We need a small six-axis industrial arm for our own machine-tending cells, about 300 a year. We run the cells and pay for every repair, so our fitters must be able to change any motor or other wearing drive part on site, with hand tools and without taking the arm off its table. It's a middle-priced machine: it has to last, but nobody is paying for a showpiece.

It carries 4 kg including the gripper, with the centre of that load up to 50 mm in front of the tool face. Reach is 613 mm to the wrist centre. Axis speeds from base to flange are 220, 200, 250, 300, 300 and 400 degrees a second. It should turn at least 300 degrees on its base and come back to a taught point within 0.1 mm. The tool face is ISO 9409-1-40-4-M6. The arms stand on a 190 mm wide strip of steel table between machines, where we can drill and tap M8 to suit you. No moving link may be wider than 230 mm. Two people have to lift it in, so keep it under 35 kg.

The controller is a separate cabinet with 200 V servo outputs, and its cables must reach the arm from behind. Nothing may loop outside the moving links, because it snags on machine doors. Bring two 4 mm air lines up to the elbow; we'll take them on from there. The shops have dust and oil mist. When the power goes, the arm must stay where it is, and it must still know its position afterwards. If the control ever loses one of the three big joints at full speed, I don't want metal hitting metal.

# The design

**What 4 kg at 613 mm asks of the joints**

The worst pose is the arm stretched level. I make the upper arm 300 mm and put the wrist centre 312 mm along a forearm whose axis lies 25 mm off the elbow: 300 + √(312² + 25²) = 613 mm. The tool face comes 97 mm further on, so the load's centre can be 760 mm from the shoulder. That is 4 × 9.81 × 0.76 = 30 N m. With the links I estimate 80 N m at J2 standing still and about 140 N m while it speeds up, both still to be measured. J3 sees about 31 N m, of which 18 is payload. From the payload J5 sees 4 × 9.81 × 0.147 = 5.8 N m.

A repeat of 0.1 mm at 710 mm is half an arc minute. A planetary gearbox with 3 arc minutes of play would wander 0.6 mm at the tool. I therefore buy strain wave reducers, which have practically no backlash, and servo motors with spring brakes and multi-turn absolute encoders. A lithium cell in the base backs up the encoders.

**Keeping the motors inside 230 mm**

The simplest shoulder has its motor in line with the reducer. A 400 W motor is 114 mm long, and its face could not sit much nearer than 66 mm from the middle plane. It would end 180 mm out on one side, and the far cheek takes another 62 mm: 242 mm, too wide. So the J2 motor lies across the shoulder, in a hump behind the joint, and drives by a belt. J3 and J5 are laid out in the same way. Shoulder and upper arm then measure 202 mm over their covers, and the forearm 140 mm.

Shoulder, upper arm and forearm are forks. The reducers of J2, J3 and J5 have solid input shafts, so the near side carries drive and belt, and the far side carries the harness through a hub with a 42 mm bore. A single cheek would leave the harness no way across the joint.

J2's belt runs 24:30. At 1:1 the motor gives 1.27 × 100 × 0.7 = 89 N m, too close to the standing load. The belt raises that to 111 N m. The size 25 reducer is the heavy series, good for 140 N m average and 204 peak. J3 has 200 W and a size 20 reducer: 0.64 × 100 × 0.7 = 45 N m from the motor, and I rate the joint at 35. J5 is rated at 7 N m.

A belt beside a wave generator would pull on its cam. I put the wave generators of J2, J3 and J5 between two bearings on their shafts. On J2 and J3 these are 37 mm apart, so 120 N of belt pull becomes 163 N and 43 N on the bearings, and none on the cam.

**Leads up the middle**

J1's motor could stand under its reducer, but it would block the only way up for the leads. It stands behind the column instead and drives a hollow reducer by belt. Ten motor leads and two air tubes make a bundle 21.6 mm across, which passes a sleeve with a 23 mm bore. Four leads go on through J4, 12.4 mm across in a 14.5 mm sleeve. The bundle is held on both sides of each joint it crosses, so it twists over a length and not at a plug.

**A wrist 60 mm wide**

J6's motor could sit in the forearm and drive through bevel gears, but these need shimming at every repair, and J6 would turn whenever J5 does. I put the motor in the wrist itself. It costs 0.65 × 9.81 × 0.613 = 3.9 N m at J2. The smallest reducer here with its own bearing is 70 mm across and the nose is 60, so J6 gets a bare gear set and a slim 30 × 41 × 5 crossed-roller bearing on the tool flange. The price is a delicate seal ring. Its twelve M2.5 screws may only be drawn to 0.1 N m, crosswise and on threadlocker, or the ring dishes.

**Stops that give**

J1 turns ±170°. That leaves 20° for a stop, or 22 mm of arc at the pin's 63 mm radius, and the pin takes 10 of it. Two buffers don't fit there. The pin meets a lever instead, which swings into one of two urethane blocks further back. J2 has a 25 mm urethane buffer for each end of its range. J3 has a sleeve on each side of the elbow that works at both ends. I estimate overruns of 34, 43 and 15 J for the three joints.

**Making 300 a year**

The five big links and the domed covers are A356-T6 sand castings. The rooms for motors and leads are undercut, so milling from solid won't reach them, and 300 a year doesn't carry die-casting tools. Sand asks for 1.1° of draft, inside radii of at least 3 mm and 2 mm of stock on machined faces. Link walls are 4.5 mm and side covers 3.6 mm. The bosses for the side covers' screws are only 9 mm across, so that the rim can feed them. That leaves 2.5 mm of metal round an M4.

Wrist housing and nose are milled from 6061, where bearing seats sit close together in thin walls. Input shafts are 42CrMo4, hardened and ground for seals and bearings. Motor plates are laser-cut 4 mm steel with slots that give 1.5 mm of belt adjustment each way.

**Assembly and repair**

The motors of J1 to J5 go in as units with plate, pulley and plugs. The shoulder goes on the base with its reducer. The upper arm's barrel then enters the shoulder's fork, and the hub and input shaft are pushed in from the sides. The elbow follows in the same way, then forearm, wrist and nose. The harness and covers come last.

For repair, the motors and belts of J2, J3 and J5 come out behind the near covers, with the motors' plugs reached from the far side, and J4's behind the elbow cap and one bracket. The arm has to be propped first, because the brakes sit in the motors and hold these joints through the belts. A torn belt would let its joint drop. The manual therefore has these belts changed after 8,000 hours of running or two years, whichever comes first, and forbids anyone to reach under an arm that isn't propped. That doesn't close the hazard: before release I must work out the belts' life, and whether J2 and J3 need a second brake on the reducer's input shaft. J6's motor needs the nose off, which opens its grease chamber; two plugs let the fitter refill and vent it. J1's motor and belt come out through the bottom of the base. The motor is 144 mm long with its shaft, and the rear window is 93 × 116 mm.

**Against the brief**

- Payload 4 kg, 50 mm out: met by calculation at J2, 80 N m of its rated 100, and at J3, 31 of 35. J5 isn't shown: the load leaves 1.2 of its 7 N m for the wrist's own weight, which has still to be summed. J4 is the tight one: at its rated 15 N m its motor gives 0.30 of 0.32 N m, because the hollow shaft's seals drag. The load itself asks only 5.8 N m there, or 0.22 from the motor with that drag.
- Reach: met, 613 mm.
- Speeds: to be tested. The motors turn at 3,330 to 5,610 rpm, above their rated 3,000, so I must confirm their top speed with the order and check heating on a real cycle.
- Base turn: met, 340°, and still 300° if J1's new stop takes all that is to spare.
- Repeat within 0.1 mm: to be tested.
- Tool face: met, with four M6 on a 40 mm circle, a 25 mm recess, a 50 mm rim and a 6 mm pin hole. The M6 threads are 6.5 mm deep, so tool screws must be short.
- Table strip: met, the foot is 170 mm wide. Four M8 stand on 86 × 144 mm; a 200 N m peak puts 200 / 0.086 = 2.3 kN on a pair. The blow of a joint on its stop has still to be added.
- Link width: met, 202 mm.
- Under 35 kg: my budget is 26.8 kg with connectors, but a first sum link by link gives 29.4. Both pass; weigh the first arm.
- Cables and air: met. Two cables enter at the rear, none shows on a moving link, and two ports sit on top of the elbow.
- Holding position without power: J2 asks 80 / 125 = 0.64 N m of its brake; to be confirmed with the motor order, and it holds only while the belt does. Position memory: met while the cell is good; about 2.4 Ah at 0.3 mA lasts 8,000 hours without power.
- Overrun without metal contact: missed on J1, where a steel pin strikes a steel lever. Before release the lever must give way to urethane that the pin strikes directly. J1 can give up the 40° it has to spare for this, which leaves the stop 60°, or 66 mm of arc. The buffers, the pin and its seat in the shoulder have still to be worked out together: the lever gives the pin 14 mm to stop in, with 6 kN on it, and a shorter way means more force. For J2 and J3 the buffers' squeeze at 43 and 15 J must first be worked out. To be tested on all three joints.
- Dust and oil mist: gaskets, O-rings and lip seals are in place; to be tested.
- Repair on the table: missed for J1, where the arm must be unbolted and laid over. Before release the rear window must grow until J1's motor and belt come out there and its reducer's screws can be reached, which may make the base taller. The leads run through the belt's loop, so their connectors must also come off the rear plate whole, for a new belt to slip over them. The model has none of these changes yet, nor J1's new stop: it still has the steel lever and the small rear window. Met for the other motors and belts, with J6 the slow one. A reducer means taking its joint apart, and the pressed bearings need a puller: to be tried on the first arm.
- Lasting: not shown. The life of reducers and bearings has to be calculated for a real cycle, and that of the twisting leads tested.
- Middle price: not costed; motors, reducers and castings need quotes before release.

The castings are the other risk. The cover bosses have little margin in feeding, as has the top of the upper arm at J3, so I want the first ones X-rayed there.

design.py (build123d, millimetres) builds the pieces and their assembly, and ends with product, the parts list, where each made piece names the folder of its shop programs. Its other words: bodies: what moves as one, the first standing still; joins: how the copies of a body hold; joints: a tree, each at 0 in the pose drawn; flexible: thin and springy; stops: copies that meet at the end of a range; couples: gears, screws, belts and cables; cables: drawn only; order: each copy with the way it comes from, and how far; show: about six seconds of the product at work; stands: false if it is held, hung or bolted down; mounted: what a wall, door or bench holds; bends: pressed aside as the other moves; yearly: how many are made in a year; spec: the ratings, loads, sizes and flows of such a product; drives: what moves each axis; tools: tool points with their payload. Part 1 of 5:

FILE: design.py
"""Six-axis industrial arm, 4 kg payload, 613 mm reach to the wrist centre.

Each link has its own frame: x forward, y along J2, J3 and J5, z up.
The belts run on the near side (-y), the harness on the far side (+y).
"""
from functools import cache
from math import acos, atan2, cos, dist, hypot, pi, radians, sin, sqrt, tan, tau
from typing import NamedTuple

from build123d import *


# ---- Axes and pose ----
J2_HEIGHT, UPPER_LENGTH, ELBOW_OFFSET, FORE_LENGTH, FLANGE_FACE = 375, 300, 25, 312, 97
TURN, LEAN, LIFT, ROLL, BEND = 37, -34, -5, -31, 56
SHOULDER = Rot(0, 0, TURN)
UPPER = SHOULDER * Pos(0, 0, J2_HEIGHT) * Rot(0, LEAN, 0)
ELBOW = UPPER * Pos(0, 0, UPPER_LENGTH) * Rot(0, -LIFT, 0)
FORE = ELBOW * Pos(0, 0, ELBOW_OFFSET) * Rot(ROLL, 0, 0)
WRIST = FORE * Pos(FORE_LENGTH, 0, 0) * Rot(0, BEND, 0)
NEAR, FAR, UP, DOWN, FRONT, BACK = (0, -1, 0), (0, 1, 0), (0, 0, 1), (0, 0, -1), (1, 0, 0), (-1, 0, 0)

# ---- Shop sizes ----
WALL, COVER_WALL = 4.5, 3.6
DRAFT_ANGLE, POCKET_ANGLE = 1.1, 2
DRAFT, POCKET_DRAFT = tan(radians(DRAFT_ANGLE)), tan(radians(POCKET_ANGLE))
LEAD_IN = 0.5  # chamfer of bores and spigots
FILLET, STOCK = 3, 2  # of the castings: the least inside radius; metal on the faces that are machined
PLAY, SLIP, TIGHT = 0.04, 0.02, 0.02  # a turned spigot and a ground shaft under their bores; a press fit
GASKET, GASKET_SQUEEZED = 1, 0.8
COVER_SEAT = 3.2  # metal under a cover screw's head
COVER_BOSS = 4.5  # radius of a link's boss for a cover screw, slim so that the rim feeds it
PITCH = {2.5: 0.45, 3: 0.5, 4: 0.7, 5: 0.8, 6: 1, 8: 1.25, 10: 1}  # M10 has the fine pitch
CLEAR = {2.5: 2.9, 3: 3.4, 4: 4.5, 5: 5.5, 6: 6.6, 8: 9}
HEAD = {2.5: 4.5, 3: 5.5, 4: 7, 5: 8.5, 6: 10, 8: 13}
SPOT = {3: 6, 4: 8, 6: 11}  # counterbores
WASHERS = {3: (3.2, 7, 0.5), 4: (4.3, 9, 0.8), 8: (8.4, 16, 1.6)}  # ISO 7089
KEY = {8: (2, 1.2), 12: (4, 2.5), 14: (5, 3)}  # DIN 6885 by shaft: width, depth in the shaft


class Holes(NamedTuple):
    """Holes that enter a finished face at spots. kind: drill, tap, ream, sink (countersunk), mill (flat floor), fit (H7, with a lead-in) or groove (in a bore)."""
    spots: list
    out: tuple
    d: float
    depth: float
    kind: str = "drill"
    above: float = 0  # metal that stands over the spot
    beyond: float = 3  # pitches that a tap's drill goes past the thread
    lead: float = LEAD_IN  # chamfer of a fit
    cone: float = 0.6  # height of the drill's point over its radius; 0 for a flat drill


class Motor(NamedTuple):
    watts: int
    side: float
    length: float
    flange: float
    pilot: float
    circle: float
    shaft: float
    shaft_length: float
    key: float
    sockets: tuple  # behind the face: power and brake, encoder
    grams: int


class Reducer(NamedTuple):
    """A hat-type strain wave gear. z = 0 is the circular spline's face; the outer ring lies from nose to length."""
    size: int
    ratio: int
    outside: float
    spigot: float
    nose: float
    length: float
    wave: float
    pilot: float
    screw: float
    outer: tuple  # bolt circle, count
    inner: tuple
    grams: int
    hollow: tuple = ()  # hollow input shaft: bore, outside, from, to


class Tail(NamedTuple):
    """An input shaft's far bearing. Its outer ring slides in its seat, with a wave washer in the gap behind it."""
    number: int
    size: tuple
    at: float
    gap: float
    newtons: int
    strip: tuple  # of the washer: wide, thick


class Tooth(NamedTuple):
    """An HTD groove: a round root, flanks that open outward, and rounded tips."""
    under: float  # pitch diameter less outside diameter
    deep: float
    root: float
    flare: float
    tip: float
    back: float  # of the belt
    rim: float
    face: float


class Pulley(NamedTuple):
    pitch: float
    teeth: int
    bore: float

    @property
    def radius(self):
        return round(self.pitch * self.teeth / pi - TOOTH[self.pitch].under, 1) / 2


class Belt(NamedTuple):
    motor: Pulley
    driven: Pulley
    length: float
    width: float

    @property
    def pitch(self):
        return self.motor.pitch

    @property
    def centres(self):
        free = self.length - self.pitch * (self.motor.teeth + self.driven.teeth) / 2
        step = self.pitch * (self.driven.teeth - self.motor.teeth) / tau
        return round((free + sqrt(free ** 2 - 8 * step ** 2)) / 4, 1)


# ---- Drives ----
# Motors, reducers, belts, their seats and the bearings beside them
MOTOR_400 = Motor(400, 60, 114, 6.5, 50, 70, 14, 30, 20, (70, 100), 1400)
MOTOR_200 = Motor(200, 60, 97, 6.5, 50, 70, 14, 30, 20, (60, 86), 1100)
MOTOR_100 = Motor(100, 40, 101, 5, 30, 46, 8, 25, 16, (38, 91), 650)
PLUG_SIZES, PLUG_SUNK = ((12, 10, 8), (9, 8, 6)), 3  # power and brake, encoder: across, along, proud; neither latches in the other's socket
J1_GEAR = Reducer(25, 100, 110, 85, 13.5, 39.5, 61, 0, 4, (102, 12), (77, 16), 2100, (29, 38, -15.5, 39))
J2_GEAR = Reducer(25, 100, 110, 85, 11, 33, 61, 68, 4, (102, 12), (77, 16), 1310)
J3_GEAR = Reducer(20, 100, 90, 70, 9.5, 28.5, 49, 54, 3, (84, 12), (62, 16), 810)
J4_GEAR = Reducer(17, 50, 80, 60, 15, 39, 42, 0, 3, (74, 12), (54, 16), 1000, (19, 25, 0.5, 56.5))
J5_GEAR = Reducer(14, 80, 70, 50, 8, 23.5, 35, 0, 3, (64, 8), (44, 8), 410)
HAT_BRIM, HAT_DIAPHRAGM, J4_FLAT = 3, 0.5, 0.5  # a hat's brim stands proud of its diaphragm; the flats on J4's hollow shaft
# J6 has the bare size 14 cup-type gear set; z = 0 is the circular spline's input face. Its output bearing is a part of its own.
J6_OUTSIDE, J6_RIM, J6_SPIGOT, J6_CIRCLE = 50, 6, (38, 2), 44  # circular spline
J6_LENGTH, J6_BOSS, J6_PILOT, J6_OUTPUT_CIRCLE = 23.5, (23, 2.4), 11, 17  # cup
J6_HUB, J6_SET_SCREW = (-5, 12.6), 10  # wave generator
TOOTH = {5: Tooth(1.14, 2.2, 1.65, 6, 0.5, 1.7, 1.5, 12), 3: Tooth(0.76, 1.3, 0.95, 15, 0.3, 1.2, 1, 7.5)}  # HTD 5M and 3M
ARM_WHEEL, J5_WHEEL = Pulley(5, 24, MOTOR_400.shaft), Pulley(3, 24, MOTOR_100.shaft)
J1_BELT = Belt(Pulley(5, 32, MOTOR_400.shaft), Pulley(5, 32, J1_GEAR.hollow[1]), 335, 10)
J2_BELT = Belt(ARM_WHEEL, Pulley(5, 30, MOTOR_400.shaft), 370, 10)
J3_BELT = Belt(ARM_WHEEL, ARM_WHEEL, 440, 10)
J4_BELT = Belt(Pulley(3, 20, MOTOR_100.shaft), Pulley(3, 44, J4_GEAR.hollow[1]), 210, 6)
J5_BELT = Belt(J5_WHEEL, J5_WHEEL, 339, 6)
J2_BELT_ANGLE, J3_BELT_ANGLE = 29, 16
J1_FACE, J1_MOTOR_FACE, J1_PULLEY = 181, 124, 137
J2_FACE, J3_FACE, ARM_MOTOR_FACE, CHEEK = 53, 57, 66, 9
J4_FACE, J4_MOTOR_FACE, J4_PULLEY = 97, 34, 38.5
J5_FACE, J5_MOTOR_FACE = 28.5, 40.5
J6_FACE, J6_MOTOR_FACE = 52.5, 43.5
PLATE, PLATE_SLOT, PLATE_ROOM, PAD_ROOM = 4, 1.5, 1.6, 1.2  # motor plates: thickness, travel each way; how far the mill passes a plate, and a round pad
BELT_ROOM, SHAFT_ROOM = 2.5, (16, 2)  # milled in the near covers: round J2's belt; over the end of J5's motor shaft, across and clear
# x points from the motor to the driven pulley
J1_PLATE_SCREWS = [(x, y) for x in (-18, 18) for y in (-38, 38)]
ARM_PLATE_SCREWS = [(42, -14), (42, 14), (-42, 0)]
J4_PLATE_SCREWS = [(18, -32), (-27, -14), (-27, 14)]
J5_PLATE_SCREWS = [(x, y) for x in (-39, 31) for y in (-17, 17)]
J1_PLATE = [(J1_BELT.centres, 0, 21), (20, 37.5, 6.5), (-22, 37.5, 6.5), (-26, 24, 5), (-26, -24, 5), (-22, -37.5, 6.5), (20, -37.5, 6.5)]
ARM_PLATE = [(43, -14, 7), (43, 14, 7), (25, 25, 6), (-25, 25, 6), (-43, 0, 7), (-25, -25, 6), (25, -25, 6)]
J4_PLATE = [(19, -32, 7), (16, 15.5, 5), (-28, 14, 6.5), (-28, -14, 6.5)]
J5_PLATE = [(32, -17, 6.5), (32, 17, 6.5), (-40, 17, 6.5), (-40, -17, 6.5)]
GROMMET = (22, 28, 33)  # bore, groove, rim
# Each input shaft runs in a bearing at its pulley and a tail bearing beyond its wave generator, and a wave washer preloads the two.
# J2 and J3, z outward from the circular spline: span 37, so 120 N of belt pull is 163 N and 43 N on the bearings and none on the cam.
INPUT_BEARING, INPUT_BEARING_AT, INPUT_COLLAR, INPUT_WAVE, INPUT_HUB, INPUT_PULLEY = (15, 28, 7), 11, 18, 12, (-14.5, -2.5), 21
INPUT_FLANGE, INPUT_BOSS, INPUT_SPIGOT, INPUT_RING_AT = 5, 6, 2, 4.5
# J5, z as in its reducer: span 25.5, so 40 N of belt pull is 53 N and 13 N on the bearings.
J5_BEARING, J5_BEARING_AT, J5_COLLAR, J5_HUB, J5_COVER, J5_PULLEY = (8, 16, 5), 21, 10, (2.5, 10), 3, 27.5
INPUT_TAIL, J5_TAIL = Tail(6900, (10, 22, 6), -25.5, 1.2, 60, (2.8, 0.3)), Tail(686, (6, 13, 5), -4.5, 0.8, 20, (1.2, 0.2))
# A barrel's wall is open, so that reducer seat and support bearing's seat are bored in one set-up; the tail cover closes it.
BARREL_WAY, BARREL_RING, BARREL_LIP = 66, 13, 2  # the opening; the support bearing's boss, and the lip against which a snap ring holds the bearing
TAIL_PLUG, TAIL_FLANGE, TAIL_BOSS = 5.5, (69.6, 1.5), 30
SUPPORT = (50, 65, 7)  # bearing 6810
CIRCLIPS = {65: (66.2, 1.5), 28: (29.4, 1.2), 16: (16.8, 1), 15: (14.3, 1), 12: (11.5, 1), 8: (7.6, 0.8)}  # snap ring SB 65, DIN 472 and 471: groove, thickness
HUB_BORE, HUB_SEAT, HUB_FLANGE, HUB_CIRCLE, HUB_RIM = 42, 54, 76, 66, 4
WRIST_HUB_FLANGE, WRIST_HUB_CIRCLE, WRIST_HUB_RIM, WRIST_BEARING_AT = 62.6, 57, 3, 37
RETAINER, RETAINER_CIRCLE, RETAINER_THICK = (62, 80), 73, 2
J1_SLEEVE, J4_SLEEVE, SLEEVE_RIM = (23, 27, 50, 88), (14.5, 17.5, 46, 64), 2.5  # bore, outside, flange, length

# ---- Base ----
COLUMN_R, BASE_TOP, BOX_BACK, BOX_TOP = 57, 186, -146, 160
FOOT_X, FOOT_Y, FOOT_HIGH, FOOT_BLEND, BOLT_X, BOLT_Y = 57, 85, 13.5, 6, 43, 72
FOOT_SIDE = [(-118, -50, 3), (-113.2, -59.8, -FILLET), (-106, -60, 4), (-84, -86, -22), (-42, -73, 12), (FOOT_X - 7, -76, 9), (FOOT_X - 5.5, 0, 9)]
SIDE_PAD, SIDE_AT, SIDE_SIZE, SIDE_FRAME, SIDE_THICK = 66, (-88, 116), (114, 82), 11, 3
BACK_WINDOW, BACK_LOW, BACK_THICK, BACK_FLANGE = (93, 116), 12, 2, 21
BOX_PAD, BOX_PAD_END, BOX_EDGE = BOX_TOP + 2, -60, 12
FOOT_RELIEF = (56, 44, 1.5)  # the robot stands on pads round its bolts: width at the sides, width in front, depth
BOX_DOTS = [(-124, 25), (-136, 8)]
BOTTOM_OPENING, BOTTOM_RIM, BOTTOM_THICK, BOTTOM_SUNK, BOTTOM_LEDGE = 45, 10, 3, 0.5, 11
EARTH_POST = (-125, 38)
PLUG_HEIGHTS, PLUG_SCREWS, PLUG_CUTOUT = (120, 48), (83, 32), (65, 35)  # Han 10B
# J1's stop: the shoulder's pin meets a lever, which swings under the stop block and squeezes one of two buffers.
# Hard urethane takes 34 J (4 kg at full reach and speed) in 17 degrees of the lever, with 6 kN on the pin, and twice that before the lever meets the block.
STOP_HIGH, STOP_EAR, STOP_NOTCH, STOP_SEAT = 20, 7.5, -74, 13
STOP_PIVOT, STOP_PIVOT_SIZE, STOP_ROOM, STOP_SWING = -110, (10, 26), 16.5, 24
STOP_LEVER, STOP_TIP, STOP_NOSE = (16, 16), (-60.5, 2.3, 2), (-67, 23.25)  # width and height; the tip's corners; start and top of the nose
STOP_PIN, STOP_PIN_SIZE, STOP_PIN_DEEP, STOP_BOSS = 63, (10, 40), 28, 7.5
STOP_BUFFER, J1_BUFFER, BUFFER_PRELOAD = -87.5, (18, 24, STOP_ROOM), 0.3  # x; wide, long, high
BUFFER_BULGE = (28, 53, (-92.5, 0))  # the buffers' ends sit tight in the block, and this room lets their middles swell
BOARD_AT, BOARD_SIZE, BOARD_HOLES, BOARD_THICK, STANDOFF = (-88, 103), (84, 32), (76, 24), 1.6, 8
BOARD_PLUG, CELL_AT, CELL_PEGS = (-26, -10), (2, 5), [(23.2, -6), (-23.2, 6)]  # AA holder Keystone 2460

# ---- Shoulder; outlines are circles (x, z, r) with a band drawn round them, r < 0 for a hollow ----
SHOULDER_BOTTOM, DRUM_R, DRUM_TOP, DRUM_EDGE, SHOULDER_RIM, SHOULDER_CROWN = 187, 59.5, 252, 14, 77, 101
SHOULDER_CHEEK = [(14, 208, 20), (135, 268, -100), (0, J2_HEIGHT, 66), (-84, 336, -18), (-60, 261, 47), (-70, 223, 35)]
SHOULDER_FLAT = [(-20, 253, 6), (40, 253, -52), (0, J2_HEIGHT + 2, 42), (-86, 339, -36), (-66, 289, 8), (-68, 238, 6)]
SHOULDER_SCREWS = [(30, 426), (-49, 407), (-62, 325), (-99, 249), (-72, 195), (23, 200), (29, 280), (51, 345)]
SHOULDER_GAP = [(90, 224, 5), (90, 470, 5), (-130, 470, 5), (-130, 285, 5), (-67, 297, -20), (-45, 276.5, -40.5)]
SHOULDER_ROOM = [(21, 201, 8), (22, 252, 7), (-45, 276.5, 35.5), (-67, 303.5, 8.5), (-88, 262, 12), (-70, 223, 30.5)]  # thick where the rear buffer lands
SHOULDER_TRUNK, SHOULDER_CLIP = 257, (-18.5, 312, 67)  # height at which the harness crosses to the far cheek; clip boss
SHOULDER_WAY = [(11, 248, 10), (9, 261, 10), (-22, 274, 12), (-28, 257, 9), (-5, 248, 10)]  # passes the harness, and fingers to the J2 motor's plugs
SHOULDER_STUDS = [(-88, 215), (-25, 238)]  # tooling holes under the covers, by which the casting is located and clamped
# J2's stops, one degree beyond each end of its range: a buffer on the drum meets the neck, and one in the arm's heel meets the hump.
J2_BUFFER, J2_STUD = (25, 25), (6, 8)  # each across and long
FRONT_STOP, FRONT_STOP_R = (42, 282), 13  # the seat's x and z; its post
HEEL_STOP, HEEL_ANGLE, HEEL_ROOM, HEEL_FLOOR = (-65, 106), 217, 34, 8  # the seat's x, z and way; room for the buffer to swell; metal under it

# ---- Upper arm ----
BARREL_R, BARREL_HALF, NECK_HALF, NECK_EDGE, NECK_BLEND, UPPER_RIM, UPPER_CROWN = 61, J2_FACE - 1, 50, 7, 6, 75, 101
UPPER_CHEEK = [(-41, 132, 50), (150, 150, -140), (0, UPPER_LENGTH, 60), (45, 185, 149)]
UPPER_FLAT = [(-47, 142, 30), (135, 150, -150), (0, UPPER_LENGTH - 2, 40), (50, 195, 134)]
UPPER_NECK = [(0, 0, BARREL_R), (260, 165, -245), (-12, 150, 12), (-48, 135, 12), (-253, 68, -200)]
UPPER_SCREWS = [(22, 348), (-51, 315), (-85, 242), (-97, 186), (-42, 89), (3, 146), (12, 202), (46, 273)]
FORK_R, FORK_EDGE = 104, 212
UPPER_WAY, UPPER_CLIP = (-42, 140), (-46, 218, 70)
NECK_PAD = (136, 114, 120)  # x, z and radius of the swelling inside the neck's wall, where J2's front buffer lands
J3_MOTOR_ROOM = 2  # between the heel's boss and the J3 motor at the end of its slots

# ---- Elbow housing; rows are x, lowest z, highest z, half width ----
ELBOW_R, ELBOW_HALF, ELBOW_BOSS, SEAM, CAP_SEAM = 55, J3_FACE - 1, 54, 89, -56
ELBOW_TOP = ELBOW_OFFSET + ELBOW_R
ELBOW_FLOOR = [(CAP_SEAM, -79), (-35, -87), (-10, -90), (15, -87), (38, -79), (55, -69), (69, -56), (80, -43), (SEAM, -31)]
CAP_ROWS = [(-57, -79, 80, 55), (-65, -72, 73, 53.5), (-75, -61, 61, 50), (-84, -47, 47, 43), (-91, -32, 32, 31), (-96, -17, 17, 16)]
CAP_SCREWS = [(s * y, z) for s in (-1, 1) for y, z in ((40, 51), (45, -38))] + [(0, 73), (0, -72)]
BUFFER_AT, BUFFER_SEAT, BUFFER_PAD, J3_BUFFER = (78.5, 8), 55, 10, (24, 15)  # x and z; y; half the pad's width; across and long
BUSH_D, BUSH_SPIGOT, BUSH_COLLAR, BUSH_GRIP, BUFFER_BOSS = 12, 4, (20, 2), 10, (7, 40)  # the inner boss's radius and y
AIR_PAD, AIR_PORTS = (38, 18, 52, 83), (-14, 14)  # x, width, length, top
AIR_HEAD, AIR_THREAD, AIR_COLLAR = (13, 2), (10, 10), (8, 6)  # bulkhead fitting, each across and long
BULKHEAD, BULKHEAD_LOW, BULKHEAD_BORE, J3_WALL = (52, 62), -23, 52, 22
CAP_RIB, CAP_RIB_ENDS = 5.5, (-41, -25)  # behind each screw: radius; x of its end, and of those that run into the J3 barrel
J4_SEAL, J4_COLLAR, J4_RELIEF = (90, 100, 6), (80, 93), (94, 4)  # lip seal; its cast collar's start and bore; the seat of its sleeve
COUPLING_AT, COUPLING = -20, (23, 44)  # the forearm's leads unplug here, on the J4 axis
# A bracket behind the cap carries the coupling, and holds the whole harness where it comes out of the J3 hub
BRACKET_THICK, BRACKET_SHELF, BRACKET_FRONT, BRACKET_SIDES = 2, 12, -13, (-18, 40)  # the shelf's top, its x and its y
BRACKET_SCREWS, BRACKET_EAR, BRACKET_NOTCH = [(-45, 21), (45, 21)], 4.5, (32, 18)  # the notch's width and z
ELBOW_CLIP = (-45, 13)

# ---- Forearm ----
FORE_START, FORE_RIM, FORE_CROWN, FORE_GAP, FORE_END_WALL, FORE_WALL = SEAM + 1, 46, 70, 32, 237, J4_FACE + 7
FORE_CHEEK = [(FORE_LENGTH, 0, 51), (135, 37, 14), (141, 4, 37), (135, -27, 14), (250, -141, -100)]
FORE_FLAT = [(FORE_LENGTH, 0, 29), (160, 19, 10), (161, 4, 18), (160, -9, 10), (250, -119, -100)]
FORE_SCREWS = [(339, 36), (265, 45), (191, 45), (136, 45), (110, 3), (136, -35), (191, -35), (268, -36), (339, -36)]
FORE_NECK, FORE_BLEND = [(FORE_START, ELBOW_R), (97, 54.6), (115, 51.5), (160, 44), (200, 36)], 4
FORE_PLUG, FORE_PLUG_D, FORE_PLUG_DISH, FORE_ACCESS, FORE_DOT = 253, 20, 2, 62, (268, -36, -42.8)
FORE_CLIP = (228, 14)
FORE_RIM_ROOM = 2.5  # how far the mill passes the rim, into the neck and its blend

# ---- Wrist; the flange is ISO 9409-1-40-4-M6, and its 50 h8 rim centres the tool ----
WRIST_HALF, WRIST_HIGH, WRIST_REAR_HIGH, WRIST_REAR, WRIST_FRONT, WRIST_END = 30, 35, 41, -42, 56, -60
MOTOR_COVER_EDGE, MOTOR_COVER_WALL, MOTOR_COVER_GRIP, WRIST_WAIST = 8, 2, 6, 6
WRIST_CAVITY, WRIST_CORNER = (42, 50), 8.5
WRIST_CHANNEL, WRIST_CHANNEL_ENDS = (27.5, 13), (-53, -20)  # for the encoder's plug and lead: y and width; x
WRIST_BUSH, WRIST_LEADS = (35.5, 41.5), (J6_MOTOR_FACE - MOTOR_100.sockets[0], -9)  # the bush that grips J6's leads: y; x of each lead
WRIST_TAPS, WRIST_DOT = (40, -15), (42, 31)
TAIL_ISLAND = 20  # round the seat of J5's tail bearing
NOSE_R, NOSE_FLANGE, NOSE_END, SEAL_RING, NOSE_CIRCLE, NOSE_COUNT, NOSE_CORNER = 30, 66, 85, 4, 55, 12, 6
# The seal ring bears on the outer race alone. Its screws are drawn up crosswise to 0.1 N m, on threadlocker
RING_GAP, SPIGOT_GAP, RING_GRIP = 0.5, 0.3, 1.5  # under its flange; under its spigot; metal under a head
RACE_NIP = 0.03  # the flange's journal is ground so much shorter than its own inner race, which springs the clamp ring
GREASE_PORT = (62, 14)  # x and z; the vent opposite
TOOL_D, TOOL_RIM, TOOL_RECESS, TOOL_CIRCLE, TOOL_SCREW, TOOL_THREAD = 50, 7, (25, 6), 40, 6, 6.5  # the face
TOOL_BEARING, CLAMP_RING = (30, 41, 5), (33.5, 1.5)  # crossed rollers; the ring behind the inner race
TOOL_SEAL, SEAL_LIP, TOOL_NECK, TOOL_GAP = (32, 42, 4), (37.5, 1.2), 47, 0.3  # the seal runs behind the flange's blind holes; the lip clamps the outer race
RING_ROOM = (2.6, 0.8)  # recess for a 1 mm O-ring round a spigot: over the spigot, deep

# ---- Zero marks: a small hole on each side of a joint; the two are in line when the axis is at zero ----
MARK_D, MARK_DEEP = 2.5, 2
J1_MARK, J2_MARK, J3_MARK, J4_MARK, J6_MARK = -30, 60, 17, -23, 105  # degrees round the axis; the marks of J1 and J5
J2_DOTS, J3_DOTS = (42,), (29, 52, 72)  # further holes in the cheeks' rims


# ======== Outlines and features ========

def circle_of(d, count, phase=0.5):
    return [(d / 2 * cos(tau * (k + phase) / count), d / 2 * sin(tau * (k + phase) / count)) for k in range(count)]


def corners(wide, high):
    return [(-wide / 2, -high / 2), (wide / 2, -high / 2), (wide / 2, high / 2), (-wide / 2, high / 2)]


def shifted(points, by):
    return [(p[0] + by[0], p[1] + by[1], *p[2:]) for p in points]


def oblong(wide, high, r, at=(0, 0)):
    return shifted([(x, y, r) for x, y in corners(wide - 2 * r, high - 2 * r)], at)


def both_sides(half):
    """An outline's circles on the near side, followed by their mirror images."""
    return half + [(x, -y, r) for x, y, r in half[::-1] if y]


def disc(at, r):
    return [(at[0], at[1] + side * 0.01, r) for side in (-1, 1)]


def at_x(x, points):
    return [(x, p[0], p[1]) for p in points]


def at_y(y, points):
    return [(p[0], y, p[1]) for p in points]


def at_z(z, points):
    return [(p[0], p[1], z) for p in points]


def frame(origin, z, x=None):
    return Plane(origin, x_dir=x or (UP if z[0] else FRONT), z_dir=z).location


def point(place, *p):
    return tuple(round(v, 3) for v in (place * Pos(*p)).position)


def way_of(place, way):
    return tuple(round(v, 6) for v in (place * Pos(*way)).position - place.position)


def arcs(circles, inset=0):
    """Start, middle and end of the arc that the band makes on each circle."""
    cs = [(x, y, r - inset) for x, y, r in circles]
    normals = [atan2(b[1] - a[1], b[0] - a[0]) - acos((a[2] - b[2]) / dist(a[:2], b[:2])) for a, b in zip(cs, cs[1:] + cs[:1])]
    found = []
    for k, (x, y, r) in enumerate(cs):
        first = normals[k - 1]
        sweep = (normals[k] - first) % tau if r > 0 else -((first - normals[k]) % tau)
        found.append([(x + r * cos(first + sweep * t), y + r * sin(first + sweep * t)) for t in (0, 0.5, 1)])
    return found


def band(circles, inset=0, on=at_z, level=0):
    parts = [on(level, arc) for arc in arcs(circles, inset)]
    return Wire([e for a, b in zip(parts, parts[1:] + parts[:1]) for e in (Edge.make_three_point_arc(*a), Edge.make_line(a[2], b[0]))])


def face_of(circles, inset=0):
    return Face(band(circles, inset))


def slab(circles, *levels, on=at_y):
    """A solid through the outline at each (level, inset)."""
    return Solid.make_loft([band(circles, inset, on, level) for level, inset in levels], ruled=True)


def drafted(circles, half, inset=0, stock=0):
    """Across y to both sides, with draft from the parting at y = 0."""
    end = inset + stock * DRAFT
    return slab(circles, (-half - stock, end), (0, inset - half * DRAFT), (half + stock, end))


def post(spot, out, r, long, taper=POCKET_DRAFT):
    """A boss whose face lies at spot and looks along out; it widens toward its root."""
    plane = Plane(Vector(spot) - Vector(out) * long, z_dir=out)
    return Solid.make_cone(r + taper * long, r, long, plane) if taper else Solid.make_cylinder(r, long, plane)


def block(x, y, z):
    return Solid.make_box(abs(x[1] - x[0]), abs(y[1] - y[0]), abs(z[1] - z[0]), Plane((min(x), min(y), min(z))))


def half_section(profile):
    return Face(Wire.make_polygon([(r, 0, z) for r, z in profile]))


def tube(bore, d, z0, z1):
    return [(bore / 2, z0), (d / 2, z0), (d / 2, z1), (bore / 2, z1)]


def spun(profile, place=Location()):
    return place * Solid.revolve(half_section(profile), 360, Axis.Z)


def cutter(h):
    r, top = h.d / 2, h.above + 0.2
    if h.kind == "tap":
        core, end = round(h.d - PITCH[h.d] + 0.001, 2) / 2, h.depth + h.beyond * PITCH[h.d]
        side = [(r, top), (r, -h.depth), (core, -h.depth), (core, -end), (0, -end - h.cone * core)]
    elif h.kind == "ream":
        side = [(r, top), (r, -h.depth), (r - 0.1, -h.depth), (r - 0.1, -h.depth - 1), (0, -h.depth - 1 - h.cone * (r - 0.1))]
    elif h.kind == "sink":
        mouth, r = 1.15 * h.d, CLEAR[h.d] / 2
        side = [(mouth, top), (mouth, 0), (r, r - mouth), (r, -h.depth), (0, -h.depth - 0.6 * r)]
    elif h.kind == "groove":
        top, side = 0, [(r, 0), (r, -h.depth), (0, -h.depth)]
    elif h.kind == "fit":
        side = [(r + h.lead, top), (r + h.lead, 0), (r, -h.lead), (r, -h.depth), (0, -h.depth)]
    else:
        side = [(r, top), (r, -h.depth), (0, -h.depth - h.cone * r * (h.kind == "drill"))]
    return spun([(0, top), *side])


def holes(*sets):
    for h in sets:
        with Locations([frame(spot, h.out) for spot in h.spots]):
            add(cutter(h), mode=Mode.SUBTRACT)


def mark(spot, out):
    return Holes([tuple(spot)], out, MARK_D, MARK_DEEP, above=0.5)


def rim_mark(axis, y, r, angle):
    """On a rim round an axis that lies along y, at an angle from the top toward the front."""
    out = (sin(radians(angle)), 0, cos(radians(angle)))
    return mark((axis[0] + r * out[0], y, axis[1] + r * out[2]), out)


def groove_at(d, z, way):
    root, thick = CIRCLIPS[d]
    return (*sorted((z, z + way * (thick + 0.1))), root, d)


def cut(*solids):
    add(list(solids), mode=Mode.SUBTRACT)


def faced(h, d):
    """The stock that the mill takes off round the mouths of holes."""
    return h._replace(d=d, depth=0, kind="mill", above=STOCK + FILLET)


def face_sides(half, low=-500):
    cut(*[block((-500, 500), (side * half, side * 200), (low, 500)) for side in (-1, 1)])


def sharp_edges(shape, way):
    """Where a surface breaks by more than 15 degrees: inward for way 1, outward for -1."""
    met, found = {}, []
    for face in shape.faces():
        for edge in face.edges().filter_by(lambda e: e.length > 0.001):
            if edge in met:
                here, there = (f.normal_at(edge @ 0.5) for f in (face, met[edge]))
                found += [edge] * (way * here.cross(edge % 0.5).dot(there) > sin(radians(15)))
            met[edge] = face
    return sorted(found, key=lambda e: [round(c, 1) for c in e @ 0.5])


def blend(builder, way=1, r=FILLET, where=lambda middle: True):
    """Fillets a casting's inside corners: the hollow edges of its skin (way 1), or the proud edges of a room in it (-1)."""
    fillet([e for e in sharp_edges(builder.part, way) if where(e @ 0.5)], r)


def rounded(room):
    return room.fillet(FILLET, sharp_edges(room, -1))


def boss(spot, out, r, high, taper=POCKET_DRAFT):
    """A post with a fillet at its foot, on a flat floor that lies high under spot."""
    with BuildPart() as part:
        add([post((0, 0, FILLET), UP, r - FILLET * taper, high + FILLET, taper), post((0, 0, -high), UP, r + high * taper + FILLET + 0.3, 1, 0)])
        blend(part)
        split(bisect_by=Plane.XY, keep=Keep.BOTTOM)
    return frame(spot, out) * part.part


def hollow(circles, side, floor, rim, screws, r, pads=(), more=0):
    """One level of a pocket. Its plan is drawn a corner's radius too small and then grown, so that gaps too narrow for sand fill up."""
    corner = FILLET + 0.5
    inset = corner + (rim - floor) * POCKET_DRAFT + more
    with BuildSketch() as middle:
        add(face_of(circles, WALL + inset))
        with Locations(screws):
            Circle(r + inset, mode=Mode.SUBTRACT)
        for pad in pads:
            add(face_of(pad, -corner - more), mode=Mode.SUBTRACT)
    plan = Plane.XZ.offset(-side * floor) * offset(middle.faces().sort_by(SortBy.AREA)[-1], corner)
    with BuildPart() as room:
        extrude(plan, rim + 12 - floor, dir=(0, side, 0))
        draft(room.faces().filter_by(lambda f: abs(f.normal_at().Y) < 0.5), Plane((0, side * floor, 0), z_dir=(0, side, 0)), -POCKET_ANGLE)
        fillet(room.edges().group_by(Axis.Y)[0 if side > 0 else -1], FILLET)
    return room.part


def pocket(circles, side, floor, rim, screws, r, pads, top, *bosses):
    """The room under a cover, as cast. r: of the screws' bosses; pads: outlines that stand as high as top."""
    with BuildPart() as room:
        add(hollow(circles, side, floor, rim, screws, r, pads, 0.3 * bool(pads)))
        if pads:
            add(hollow(circles, side, top, rim, screws, r))
        if bosses:
            cut(*bosses)
    return room.part


def motor_pad(place, outline):
    return [(*point(place, x, y, 0)[::2], r - PLATE_SLOT) for x, y, r in outline]


def plate_room(place, outline):
    """Milled for a motor plate and its travel."""
    return place * slab(outline, (0, -PLATE_ROOM), (12, -PLATE_ROOM), on=at_z)


# ======== Where the drives sit, in their links ========
# Seats, pads and pockets under the covers, and the rooms inside the links

def beside(axis, belt, angle, face):
    """A motor across a link, with its shaft on the near side."""
    toward = (sin(radians(angle)), 0, cos(radians(angle)))
    return frame((axis[0] - belt.centres * toward[0], -face, axis[1] - belt.centres * toward[2]), NEAR, toward)


J1_MOTOR = frame((-J1_BELT.centres, 0, J1_MOTOR_FACE), UP)
J2_MOTOR = beside((0, J2_HEIGHT), J2_BELT, J2_BELT_ANGLE, ARM_MOTOR_FACE)
J3_MOTOR = beside((0, UPPER_LENGTH), J3_BELT, J3_BELT_ANGLE, ARM_MOTOR_FACE)
J4_MOTOR = frame((J4_MOTOR_FACE, 0, ELBOW_OFFSET - J4_BELT.centres), FRONT)
J5_MOTOR = beside((FORE_LENGTH, 0), J5_BELT, 90, J5_MOTOR_FACE)
J6_MOTOR = frame((J6_MOTOR_FACE, 0, 0), FRONT)
J2_AXIS, J3_AXIS, J4_AXIS, J5_AXIS = (0, J2_HEIGHT), (0, UPPER_LENGTH), (0, ELBOW_OFFSET), (FORE_LENGTH, 0)
J1_MARK_OUT, J4_MARK_OUT = (cos(radians(J1_MARK)), sin(radians(J1_MARK)), 0), (0, sin(radians(J4_MARK)), cos(radians(J4_MARK)))


def clip_centre(bore):
    return bore / 2 + 7, bore / 2 + 1.5


def plate_spots(motor, screws, z=0):
    return [point(motor, x, y, z) for x, y in screws]


def cheek_holes(axis, gear, face, rim, screws, motor, clip):
    """What both forks have: input housing and motor on the near side, support hub and harness clip on the far side."""
    pad = face + CHEEK
    return {
        "input bore": Holes(at_y(-pad, [axis]), NEAR, gear.pilot, CHEEK + 2.5, "fit"),
        "input screws": Holes(at_y(-pad, shifted(circle_of(*gear.inner), axis)), NEAR, CLEAR[gear.screw], CHEEK + 2.5),
        "motor screws": Holes(plate_spots(motor, ARM_PLATE_SCREWS), NEAR, 4, 8.5, "tap"),
        "near cover": Holes(at_y(-rim, screws), NEAR, 4, 9.5, "tap"),
        "hub bore": Holes(at_y(pad, [axis]), FAR, HUB_SEAT, CHEEK, "fit"),
        "hub screws": Holes(at_y(pad, shifted(circle_of(HUB_CIRCLE, 6, 0), axis)), FAR, 4, CHEEK + 0.5, "tap"),
        "clip screw": Holes(at_y(clip[2], [clip]), FAR, 4, 8, "tap"),
        "far cover": Holes(at_y(rim, screws), FAR, 4, 9.5, "tap")}


def barrel_holes(gear, face, half, wall):
    """What the barrel in a fork has, all bored from the near side: the seats of the reducer, the tail cover and the support bearing, and the snap ring's groove."""
    seat = face - gear.length
    start, end, root, _ = groove_at(SUPPORT[1], half - BARREL_LIP - SUPPORT[2], -1)
    return {
        "reducer seat": Holes([(0, -half, 0)], NEAR, gear.outside, half - seat, "fit"),
        "reducer screws": Holes(at_y(-seat, circle_of(*gear.outer)), NEAR, gear.screw, 9.5, "tap"),
        "cover seat": Holes([(0, -seat, 0)], NEAR, BARREL_WAY, wall + 1, "fit"),
        "bearing seat": Holes([(0, half - BARREL_RING, 0)], NEAR, SUPPORT[1] - TIGHT, BARREL_RING - BARREL_LIP, "fit", lead=0.3),
        "ring groove": Holes([(0, start, 0)], NEAR, root, end - start, "groove")}


def barrel_ends(half, r):
    return [Holes([(0, side * half, 0)], (0, side, 0), 2 * (r + PAD_ROOM), 0, "mill", STOCK + 1) for side in (-1, 1)]


def cheek_pockets(outline, axis, gear, face, rim, screws, motor, clip):
    pad, floor = face + CHEEK + STOCK, face + CHEEK - 1.5
    near = pocket(outline, -1, floor, rim, screws, COVER_BOSS, [motor_pad(motor, ARM_PLATE)], ARM_MOTOR_FACE + STOCK, boss((axis[0], -pad, axis[1]), NEAR, gear.spigot / 2 + 1, pad - floor))
    far = pocket(outline, 1, floor, rim, screws, COVER_BOSS, (), 0, boss((axis[0], pad, axis[1]), FAR, HUB_FLANGE / 2 + 1, pad - floor),
                 boss((clip[0], clip[2] + STOCK, clip[1]), FAR, 6, clip[2] + STOCK - floor))
    return [near, far]


def face_cheeks(h, axis, gear, face, rim, motor):
    """Rims and pads of a fork, and the inside of its near cheek."""
    face_sides(rim)
    cut(plate_room(motor, ARM_PLATE))
    seat = gear.spigot + 2 + 2 * PAD_ROOM
    holes(faced(h["input bore"], seat), faced(h["hub bore"], HUB_FLANGE + 2 + 2 * PAD_ROOM), faced(h["clip screw"], 16), Holes(at_y(-face, [axis]), FAR, seat, 0, "mill", STOCK + 1))


def motor_opening(place, motor, side):
    """Passes a motor, with its plugs on that side, through a cheek."""
    return place * slab(oblong(motor.side + 5, motor.side + 14, 7, (0, 4.5 * side)), (4, 0), (-13, 0), on=at_z)


# ======== Base ========

J1_SEAT, FOOT_PLAN = J1_FACE - 10, both_sides(FOOT_SIDE)
BOTTOM_PLAN = [(0, 0, BOTTOM_OPENING + BOTTOM_RIM), (-130, BOTTOM_OPENING, BOTTOM_RIM), (-130, -BOTTOM_OPENING, BOTTOM_RIM)]
BOTTOM_SCREWS = [(x, s * (BOTTOM_OPENING + 5)) for s in (-1, 1) for x in (-125, -60)] + circle_of(2 * BOTTOM_OPENING + 10, 6)[::5]
SIDE_SCREWS = corners(SIDE_SIZE[0] - SIDE_FRAME, SIDE_SIZE[1] - SIDE_FRAME)
BACK_SCREWS = [(s * 51, z) for s in (-1, 1) for z in (19, sum(PLUG_HEIGHTS) / 2, 149)]
BACK_TOP_SCREWS = [(BOX_BACK + 11, s * 48) for s in (-1, 1)]
STOP_SCREWS = shifted(J1_PLATE_SCREWS, (-J1_BELT.centres, 0))  # over the motor's four posts
BOTTOM_RECESS = BOTTOM_SUNK + BOTTOM_THICK + GASKET_SQUEEZED
FOOT_SEAT, SEAT_HALF, SEAT_R = FOOT_HIGH - 1.5, 8.5, 6  # the bolt seats are milled from the side, under the side pads
BASE_HOLES = {
    "spigot": Holes([(0, 0, BASE_TOP)], UP, J1_GEAR.spigot, BASE_TOP - J1_FACE, "fit"),
    "pulley way": Holes([(0, 0, J1_FACE)], UP, 60, 14, "mill"),
    "head seat": Holes([(0, 0, J1_SEAT - 4)], DOWN, 88, 4, "mill"),
    "reducer screws": Holes(at_z(J1_FACE, circle_of(*J1_GEAR.inner)), UP, CLEAR[4], 12),
    "bolts": Holes(at_z(0, corners(2 * BOLT_X, 2 * BOLT_Y)), DOWN, CLEAR[8], FOOT_HIGH + 1),
    "dowels": Holes(at_z(0, [(0, -BOLT_Y), (0, BOLT_Y)]), DOWN, 6, 8, "ream"),
    "bottom screws": Holes(at_z(BOTTOM_RECESS, BOTTOM_SCREWS), DOWN, 3, 8.5, "tap"),
    "motor screws": Holes(plate_spots(J1_MOTOR, J1_PLATE_SCREWS, PLATE), DOWN, 4, 9, "tap"),
    "near side": Holes(at_y(-SIDE_PAD, shifted(SIDE_SCREWS, SIDE_AT)), NEAR, 3, 7.5, "tap"),
    "far side": Holes(at_y(SIDE_PAD, shifted(SIDE_SCREWS, SIDE_AT)), FAR, 3, 7.5, "tap"),
    "near foot": Holes(at_y(-FOOT_Y, [(-20, 6), (20, 6)]), NEAR, 5, 8, "tap", 1),
    "far foot": Holes(at_y(FOOT_Y, [(-20, 6), (20, 6)]), FAR, 5, 8, "tap", 1),
    "back": Holes(at_x(BOX_BACK, BACK_SCREWS), BACK, 4, 9, "tap"),
    "back top": Holes(at_z(BOX_PAD, BACK_TOP_SCREWS), UP, 4, 11, "tap"),
    "earth": Holes(at_z(J1_MOTOR_FACE + PLATE, [EARTH_POST]), DOWN, 4, 9, "tap"),
    "stop": Holes(at_z(BOX_PAD, STOP_SCREWS), UP, 6, 13.5, "tap"),
    "stop pivot": Holes([(STOP_PIVOT, 0, BOX_PAD)], UP, STOP_PIVOT_SIZE[0] - TIGHT, 7.5, "ream")}
BASE_MARKS = [mark(Vector(J1_MARK_OUT) * COLUMN_R + (0, 0, BASE_TOP - 5), J1_MARK_OUT), *[mark(spot, NEAR) for spot in at_y(-COLUMN_R, BOX_DOTS)]]


@cache
def base_skin():
    """As cast, like the skins, rooms and pockets of the links."""
    plan = [(0, 0, COLUMN_R), (BOX_BACK - 10, COLUMN_R - 3, 3), (BOX_BACK - 10, 3 - COLUMN_R, 3)]
    rise = [(FOOT_HIGH + FOOT_BLEND * (1 - cos(t)), 0.1 - FOOT_BLEND * (1 - sin(t))) for t in map(radians, (10, 30, 50, 70, 90))]
    back, low, top, pad = BOX_BACK - STOCK, -STOCK - 0.6, BOX_TOP - 0.5, BOX_PAD + STOCK
    side_view = [(back + 1, low + 1, 1), (FOOT_X + 20, low + 1, 1), (FOOT_X + 20, top - 1, 1), (BOX_PAD_END + 3, top + 4, -4), (BOX_PAD_END - 5, pad - 1, 1),
                 (back + BOX_EDGE, pad - BOX_EDGE, BOX_EDGE)]
    with BuildPart() as limit:
        add([drafted(side_view, COLUMN_R, 0, FOOT_Y + 1 - COLUMN_R), boss((0, 0, BASE_TOP + STOCK), UP, COLUMN_R, BASE_TOP + STOCK - top, 0)])
    with BuildPart() as foot:
        add([Solid.make_loft([band(plan, inset, at_z, z) for z, inset in rise]), slab(plan, (FOOT_HIGH - 1, rise[0][1]), rise[0], on=at_z)])
        add(drafted(oblong(400, 2 * FOOT_HIGH - 0.6, 1), FOOT_Y + 1))
        add(slab(FOOT_PLAN, (-10, 0), (30, 0), on=at_z), mode=Mode.INTERSECT)
    with BuildPart() as skin:
        add(slab(plan, (-10, 0), (BASE_TOP + 10, 0), on=at_z))
        add([slab(oblong(*SIDE_SIZE, 4, SIDE_AT), (side * (COLUMN_R - 2), -0.4), (side * (SIDE_PAD + STOCK), STOCK * POCKET_DRAFT)) for side in (-1, 1)])
        blend(skin)
        add(foot.part)
        add(limit.part, mode=Mode.INTERSECT)
    return skin.part


@cache
def base_room():
    inner, posts = COLUMN_R - WALL, J1_MOTOR_FACE + PLATE - STOCK
    with BuildPart() as room:
        add(slab([(0, 0, inner), (BOX_BACK + 15, inner - 6, 6), (BOX_BACK + 15, 6 - inner, 6)], (BOTTOM_LEDGE, 0), (BOX_TOP - WALL, 0), on=at_z))
        cut(*[post((x, y, posts), DOWN, 7, BOX_TOP - posts) for x, y in STOP_SCREWS], post((*EARTH_POST, posts), DOWN, 5, BOX_TOP - posts, 0))
        blend(room, -1)
        add(rounded(post((0, 0, J1_SEAT - STOCK), UP, inner, 30, 0)))
        add(slab([(0, 0, BOTTOM_OPENING), (-124, BOTTOM_OPENING - 6, 6), (-124, 6 - BOTTOM_OPENING, 6)], (-5, 0), (BOTTOM_LEDGE + 1, 0), on=at_z))
        add(slab(oblong(*BACK_WINDOW, 6, (0, sum(PLUG_HEIGHTS) / 2)), (BOX_BACK - 5, 0), (BOX_BACK + 12, 0), on=at_x))
        add([slab(oblong(SIDE_SIZE[0] - 2 * SIDE_FRAME, SIDE_SIZE[1] - 2 * SIDE_FRAME, 5, SIDE_AT), (side * (inner - 5), 0), (side * (SIDE_PAD + 5), 0)) for side in (-1, 1)])
    return room.part


def bolt_seat(x):
    return [(x + s * SEAT_HALF, FOOT_SEAT + SEAT_R, SEAT_R) for s in (-1, 1)]

def make_base():
    with BuildPart() as base:
        add(base_skin())
        add(block((BOX_BACK, 100), (-100, 100), (0, BASE_TOP)), mode=Mode.INTERSECT)
        cut(block((BOX_BACK - 1, BOX_PAD_END + 0.5), (-100, 100), (BOX_PAD, BASE_TOP)))
        face_sides(SIDE_PAD, SIDE_AT[1] - SIDE_SIZE[1])
        cut(*[slab(bolt_seat(x), (y / BOLT_Y * (BOLT_Y - SEAT_HALF), 0), (2 * y, 0)) for x, y in corners(2 * BOLT_X, 2 * BOLT_Y)])
        cut(base_room(), slab(BOTTOM_PLAN, (-1, -0.3), (BOTTOM_RECESS, -0.3), on=at_z))
        side, front, deep = FOOT_RELIEF
        cut(block((-side / 2, side / 2), (-FOOT_Y - 1, FOOT_Y + 1), (-1, deep)), block((0, FOOT_X + 5), (-front / 2, front / 2), (-1, deep)))
        holes(faced(BASE_HOLES["motor screws"], 16), faced(BASE_HOLES["earth"], 11), *BASE_HOLES.values(), *BASE_MARKS)
    return base.part


# ======== Shoulder ========

J1_BACK = J1_FACE + J1_GEAR.length
SHOULDER_HOLES = {
    "reducer seat": Holes([(0, 0, SHOULDER_BOTTOM)], DOWN, J1_GEAR.outside, J1_BACK - SHOULDER_BOTTOM, "fit"),
    "sleeve seat": Holes([(0, 0, J1_BACK)], DOWN, J1_SLEEVE[2] + 0.2, SLEEVE_RIM, "mill"),
    "reducer screws": Holes(at_z(J1_BACK, circle_of(*J1_GEAR.outer)), DOWN, 4, 11.5, "tap"),
    "stop pin": Holes([(STOP_PIN, 0, SHOULDER_BOTTOM)], DOWN, STOP_PIN_SIZE[0] - TIGHT, STOP_PIN_DEEP, "ream"),
    "buffer": Holes([(FRONT_STOP[0], 0, FRONT_STOP[1])], UP, J2_STUD[0], J2_STUD[1] + 2, "tap"),
    **cheek_holes(J2_AXIS, J2_GEAR, J2_FACE, SHOULDER_RIM, SHOULDER_SCREWS, J2_MOTOR, SHOULDER_CLIP)}
SHOULDER_TOOLING = [Holes(at_y(side * (J2_FACE + CHEEK - 1.5), SHOULDER_STUDS), (0, side, 0), 6.6, 7, above=1) for side in (-1, 1)]
SHOULDER_MARKS = [mark(Vector(J1_MARK_OUT) * DRUM_R + (0, 0, SHOULDER_BOTTOM + 5), J1_MARK_OUT),
                  *[rim_mark(J2_AXIS, -J2_FACE - 6, SHOULDER_CHEEK[2][2] + 0.3, angle) for angle in (J2_MARK, *J2_DOTS)]]
STOP_RIB = [(STOP_PIN, 0, STOP_BOSS), (DRUM_R - 10, 14, 5.5), (DRUM_R - 10, -14, 5.5)]


@cache
def shoulder_skin():
    low, rib = SHOULDER_BOTTOM - 10, SHOULDER_BOTTOM + STOP_PIN_DEEP + 2
    with BuildPart() as drum:
        add(post((0, 0, DRUM_TOP), UP, DRUM_R, DRUM_TOP - low, 0))
        fillet(drum.edges().sort_by(Axis.Z)[-1], DRUM_EDGE)
        add(slab(STOP_RIB, (low, 0), (rib, 0), (rib + 6, 5), on=at_z))
        blend(drum)
    with BuildPart() as skin:
        add(drafted(SHOULDER_CHEEK, SHOULDER_RIM, 0, STOCK))
        cut(rounded(slab(SHOULDER_GAP, (-J2_FACE - 1, 0), (J2_FACE + 1, 0))))
        add([drum.part, post(SHOULDER_HOLES["buffer"].spots[0], UP, FRONT_STOP_R, FRONT_STOP[1] - DRUM_TOP + DRUM_EDGE)])
        blend(skin)
        split(bisect_by=Plane.XY.offset(SHOULDER_BOTTOM - STOCK))
        add(boss((0, STOCK - J2_FACE, J2_HEIGHT), FAR, J2_GEAR.spigot / 2 + 1, STOCK + 1))
    return skin.part


@cache
def shoulder_room():
    half, floor = J2_FACE + 3, J1_BACK + 10
    with BuildPart() as room:
        add(slab(SHOULDER_ROOM, (-half, 0), (half, 0)))
        cut(slab([(0, 0, DRUM_R + 1), (60, -60, 1), (60, 60, 1)], (floor - 60, 0), (floor, 0), on=at_z))
        blend(room, -1)
        add(rounded(spun([(0, floor), (DRUM_R - 5.5, floor), (DRUM_R - 5.5, DRUM_TOP - 12), (DRUM_R - 13, DRUM_TOP - WALL), (0, DRUM_TOP - WALL)])))
        add(post((0, 0, floor + 1), UP, 18, 16, 0))
        add(motor_opening(J2_MOTOR, MOTOR_400, -1))
        add(slab(SHOULDER_WAY, (half - FILLET, 0), (half + 8, 0)))
    return room.part


def shoulder_pockets():
    return cheek_pockets(SHOULDER_CHEEK, J2_AXIS, J2_GEAR, J2_FACE, SHOULDER_RIM, SHOULDER_SCREWS, J2_MOTOR, SHOULDER_CLIP)


def make_shoulder():
    with BuildPart() as shoulder:
        add(shoulder_skin())
        cut(*shoulder_pockets())
        cut(shoulder_room())
        split(bisect_by=Plane.XY.offset(SHOULDER_BOTTOM))
        face_cheeks(SHOULDER_HOLES, J2_AXIS, J2_GEAR, J2_FACE, SHOULDER_RIM, J2_MOTOR)
        holes(*SHOULDER_HOLES.values(), *SHOULDER_TOOLING, *SHOULDER_MARKS)
    return shoulder.part


# ======== Upper arm ========

J2_WALL, HEEL_SEAT, HEEL_OUT = 14.5, at_y(0, [HEEL_STOP])[0], (sin(radians(HEEL_ANGLE)), 0, cos(radians(HEEL_ANGLE)))
UPPER_HOLES = {**barrel_holes(J2_GEAR, J2_FACE, BARREL_HALF, J2_WALL),
               "buffer": Holes([HEEL_SEAT], HEEL_OUT, J2_STUD[0], HEEL_FLOOR + 2, "tap", beyond=1.6),
               **cheek_holes(J3_AXIS, J3_GEAR, J3_FACE, UPPER_RIM, UPPER_SCREWS, J3_MOTOR, UPPER_CLIP)}
UPPER_MARKS = [rim_mark((0, 0), NECK_EDGE + 3 - NECK_HALF, BARREL_R + 0.2, J2_MARK), rim_mark(J3_AXIS, -J3_FACE - 5, UPPER_CHEEK[2][2] + 0.2, J3_MARK),
               *[rim_mark(J3_AXIS, 5 - UPPER_RIM, UPPER_CHEEK[2][2] + 0.1, angle) for angle in J3_DOTS]]


def fork_gap(more, half):
    with BuildPart() as gap:
        with BuildSketch(Plane.XZ):
            with Locations(J3_AXIS):
                Circle(FORK_R + more)
            with Locations((0, FORK_EDGE - more)):
                Rectangle(300, 200, align=(Align.CENTER, Align.MIN))
        extrude(amount=half, both=True)
        fillet(gap.edges().filter_by(Axis.Y), 2 * FILLET)
    return gap.part


@cache
def upper_skin():
    with BuildPart() as neck:
        add(drafted(UPPER_NECK, NECK_HALF))
        fillet([e for side in (0, -1) for e in neck.edges().group_by(Axis.Y)[side]], NECK_EDGE)
    with BuildPart() as skin:
        add(drafted(UPPER_CHEEK, UPPER_RIM, 0, STOCK))
        cut(rounded(fork_gap(0, J3_FACE + 1)))
        add(neck.part)
        blend(skin, r=NECK_BLEND)
        add([post((0, side * (BARREL_HALF + STOCK), 0), (0, side, 0), BARREL_R - 1.5, 12, DRAFT) for side in (-1, 1)])
        blend(skin)
        add(boss((0, STOCK - J3_FACE, UPPER_LENGTH), FAR, J3_GEAR.spigot / 2 + 1, STOCK + 1))
    return skin.part


@cache
def upper_room():
    half, seat, reach = J3_FACE + 2, J2_FACE - J2_GEAR.length, MOTOR_200.side / 2 + PLATE_SLOT + J3_MOTOR_ROOM
    with BuildPart() as heel:
        add(post(Vector(HEEL_SEAT) - Vector(HEEL_OUT) * HEEL_FLOOR, -Vector(HEEL_OUT), HEEL_ROOM / 2 + WALL, 40, 0))
        cut(J3_MOTOR * block((-reach, reach), (-MOTOR_200.side, MOTOR_200.side), (-MOTOR_200.length, 0)))
    with BuildPart() as neck:
        add(slab(UPPER_NECK, (WALL - NECK_HALF, WALL), (NECK_HALF - WALL, WALL)))
        cut(slab([(0, 0, BARREL_R - 0.5), (-90, -5, 1), (-90, -70, 1), (90, -70, 1), (90, -5, 1)], (-60, 0), (J2_WALL - seat, 0)))
        cut(post((0, BARREL_HALF - BARREL_RING, 0), NEAR, SUPPORT[1] / 2 + 6, 12, 0), post((NECK_PAD[0], NECK_HALF, NECK_PAD[1]), FAR, NECK_PAD[2], 2 * NECK_HALF, 0))
        blend(neck, -1)
    with BuildPart() as room:
        add(slab(UPPER_CHEEK, (-half, WALL), (half, WALL)))
        cut(fork_gap(WALL, half + 1), heel.part)
        blend(room, -1)
        add(neck.part)
        add(post((0, BARREL_HALF + 3, 0), FAR, SUPPORT[1] / 2 - 2.5, 20, 0))
        add(motor_opening(J3_MOTOR, MOTOR_200, -1))
        add(slab(oblong(60, 84, 24, UPPER_WAY), (half - 6, 0), (half + 8, 0)))
    return room.part


def upper_pockets():
    return cheek_pockets(UPPER_CHEEK, J3_AXIS, J3_GEAR, J3_FACE, UPPER_RIM, UPPER_SCREWS, J3_MOTOR, UPPER_CLIP)


def heel_room():
    return rounded(post(HEEL_SEAT, -Vector(HEEL_OUT), HEEL_ROOM / 2, J2_BUFFER[1] + 15, 0))


def make_upper_arm():
    with BuildPart() as arm:
        add(upper_skin())
        cut(*upper_pockets(), heel_room())
        cut(upper_room())
        face_cheeks(UPPER_HOLES, J3_AXIS, J3_GEAR, J3_FACE, UPPER_RIM, J3_MOTOR)
        holes(*barrel_ends(BARREL_HALF, BARREL_R), *UPPER_HOLES.values(), *UPPER_MARKS)
    return arm.part


# ======== Elbow housing and cap ========

J4_BACK = J4_FACE - J4_GEAR.length
AIR_SPOTS = [(AIR_PAD[0], y) for y in AIR_PORTS]
ELBOW_HOLES = {
    **barrel_holes(J3_GEAR, J3_FACE, ELBOW_HALF, J3_FACE - J3_GEAR.length - J3_WALL),
    "near bush": Holes(at_y(-BUFFER_SEAT, [BUFFER_AT]), NEAR, BUSH_D, BUSH_SPIGOT, "fit", lead=0.3),
    "far bush": Holes(at_y(BUFFER_SEAT, [BUFFER_AT]), FAR, BUSH_D, BUSH_SPIGOT, "fit", lead=0.3),
    "near buffer": Holes(at_y(-BUFFER_SEAT, [BUFFER_AT]), NEAR, 6, BUFFER_SEAT - BUFFER_BOSS[1] + 2, "tap", beyond=1.6),
    "far buffer": Holes(at_y(BUFFER_SEAT, [BUFFER_AT]), FAR, 6, BUFFER_SEAT - BUFFER_BOSS[1] + 2, "tap", beyond=1.6),
    "seal seat": Holes([(SEAM, *J4_AXIS)], FRONT, J4_SEAL[1], J4_SEAL[2], "fit"),
    "J4 seat": Holes([(BULKHEAD[1], *J4_AXIS)], FRONT, J4_GEAR.outside, BULKHEAD[1] - J4_BACK, "fit"),
    "J4 screws": Holes(at_x(J4_BACK, shifted(circle_of(*J4_GEAR.outer), J4_AXIS)), FRONT, 3, 8, "tap"),
    "motor screws": Holes(plate_spots(J4_MOTOR, J4_PLATE_SCREWS, PLATE), BACK, 4, 8.5, "tap"),
    "cap": Holes(at_x(CAP_SEAM, CAP_SCREWS), BACK, 4, 9.5, "tap"),
    "bracket": Holes(at_x(CAP_SEAM, BRACKET_SCREWS), BACK, 4, 9.5, "tap"),
    "air heads": Holes(at_z(AIR_PAD[3], AIR_SPOTS), UP, AIR_HEAD[0] + 1, AIR_HEAD[1], "mill"),
    "air ports": Holes(at_z(AIR_PAD[3] - AIR_HEAD[1], AIR_SPOTS), UP, AIR_THREAD[0], AIR_THREAD[1] + 2.5, "tap")}
ELBOW_MARKS = [rim_mark((0, 0), 4 - ELBOW_HALF, ELBOW_BOSS + 0.1, J3_MARK), mark(Vector(J4_MARK_OUT) * ELBOW_R + (SEAM - 4, *J4_AXIS), J4_MARK_OUT)]
AIR_SEAT = AIR_PAD[3] - AIR_HEAD[1] - AIR_THREAD[1]
AIR_PLAN, BUFFER_PLAN = [(AIR_PAD[0], side * (AIR_PAD[2] - AIR_PAD[1]) / 2, AIR_PAD[1] / 2) for side in (-1, 1)], [(x, BUFFER_AT[1], BUFFER_PAD) for x in (BUFFER_AT[0], SEAM + 12)]


def stadium(low, high, r):
    return [(0, low + r, r), (0, high - r, r)]


def elbow_loft(inset=0):
    rows = ELBOW_FLOOR
    lean = [hypot(1, min(abs(x) / abs(z), 1)) for x, z in rows]
    return Solid.make_loft([band(stadium(min(z + inset * k, inset - 31), ELBOW_TOP - inset, ELBOW_R - inset), 0, at_x, x) for (x, z), k in zip(rows, lean)])


def elbow_end(body, x, by):
    face = min(body.faces(), key=lambda f: abs(f.center().X - x))
    return Solid.extrude(face, (by, 0, 0))


def between_seams(middle):
    return CAP_SEAM + 0.1 < middle.X < SEAM - 0.1


@cache
def elbow_skin():
    wide = ELBOW_HALF + STOCK + FILLET
    with BuildPart() as skin:
        add([elbow_loft(), drafted(BUFFER_PLAN, wide), slab(AIR_PLAN, (66, 0), (AIR_PAD[3] + STOCK, 0), on=at_z)])
        split(bisect_by=Plane.YZ.offset(SEAM), keep=Keep.BOTTOM)
        blend(skin)
        add([elbow_end(skin.part, SEAM, 3 * STOCK), elbow_end(skin.part, CAP_SEAM, -3 * STOCK)])
        add([post((0, side * wide, 0), (0, side, 0), ELBOW_BOSS - (wide - ELBOW_HALF) * DRAFT, 45, DRAFT) for side in (-1, 1)])
        blend(skin, where=between_seams)
        add(drafted(oblong(SEAM - CAP_SEAM + 2 * STOCK, 300, 1, ((SEAM + CAP_SEAM) / 2, 0)), ELBOW_HALF + STOCK), mode=Mode.INTERSECT)
    return skin.part


def cap_rib(y, z):
    """From a screw out to the wall."""
    out = Vector(y, z - min(max(z, ELBOW_FLOOR[0][1] + ELBOW_R), ELBOW_OFFSET)).normalized() * 16
    with BuildPart() as rib:
        add(slab([(y, z, CAP_RIB), (y + out.X, z + out.Y, CAP_RIB)], (CAP_SEAM - 5, 0), (CAP_RIB_ENDS[y < 0 and abs(z) < 45], 0), on=at_x))
        fillet(rib.edges().group_by(Axis.X)[-1], CAP_RIB - 1.5)
    return rib.part
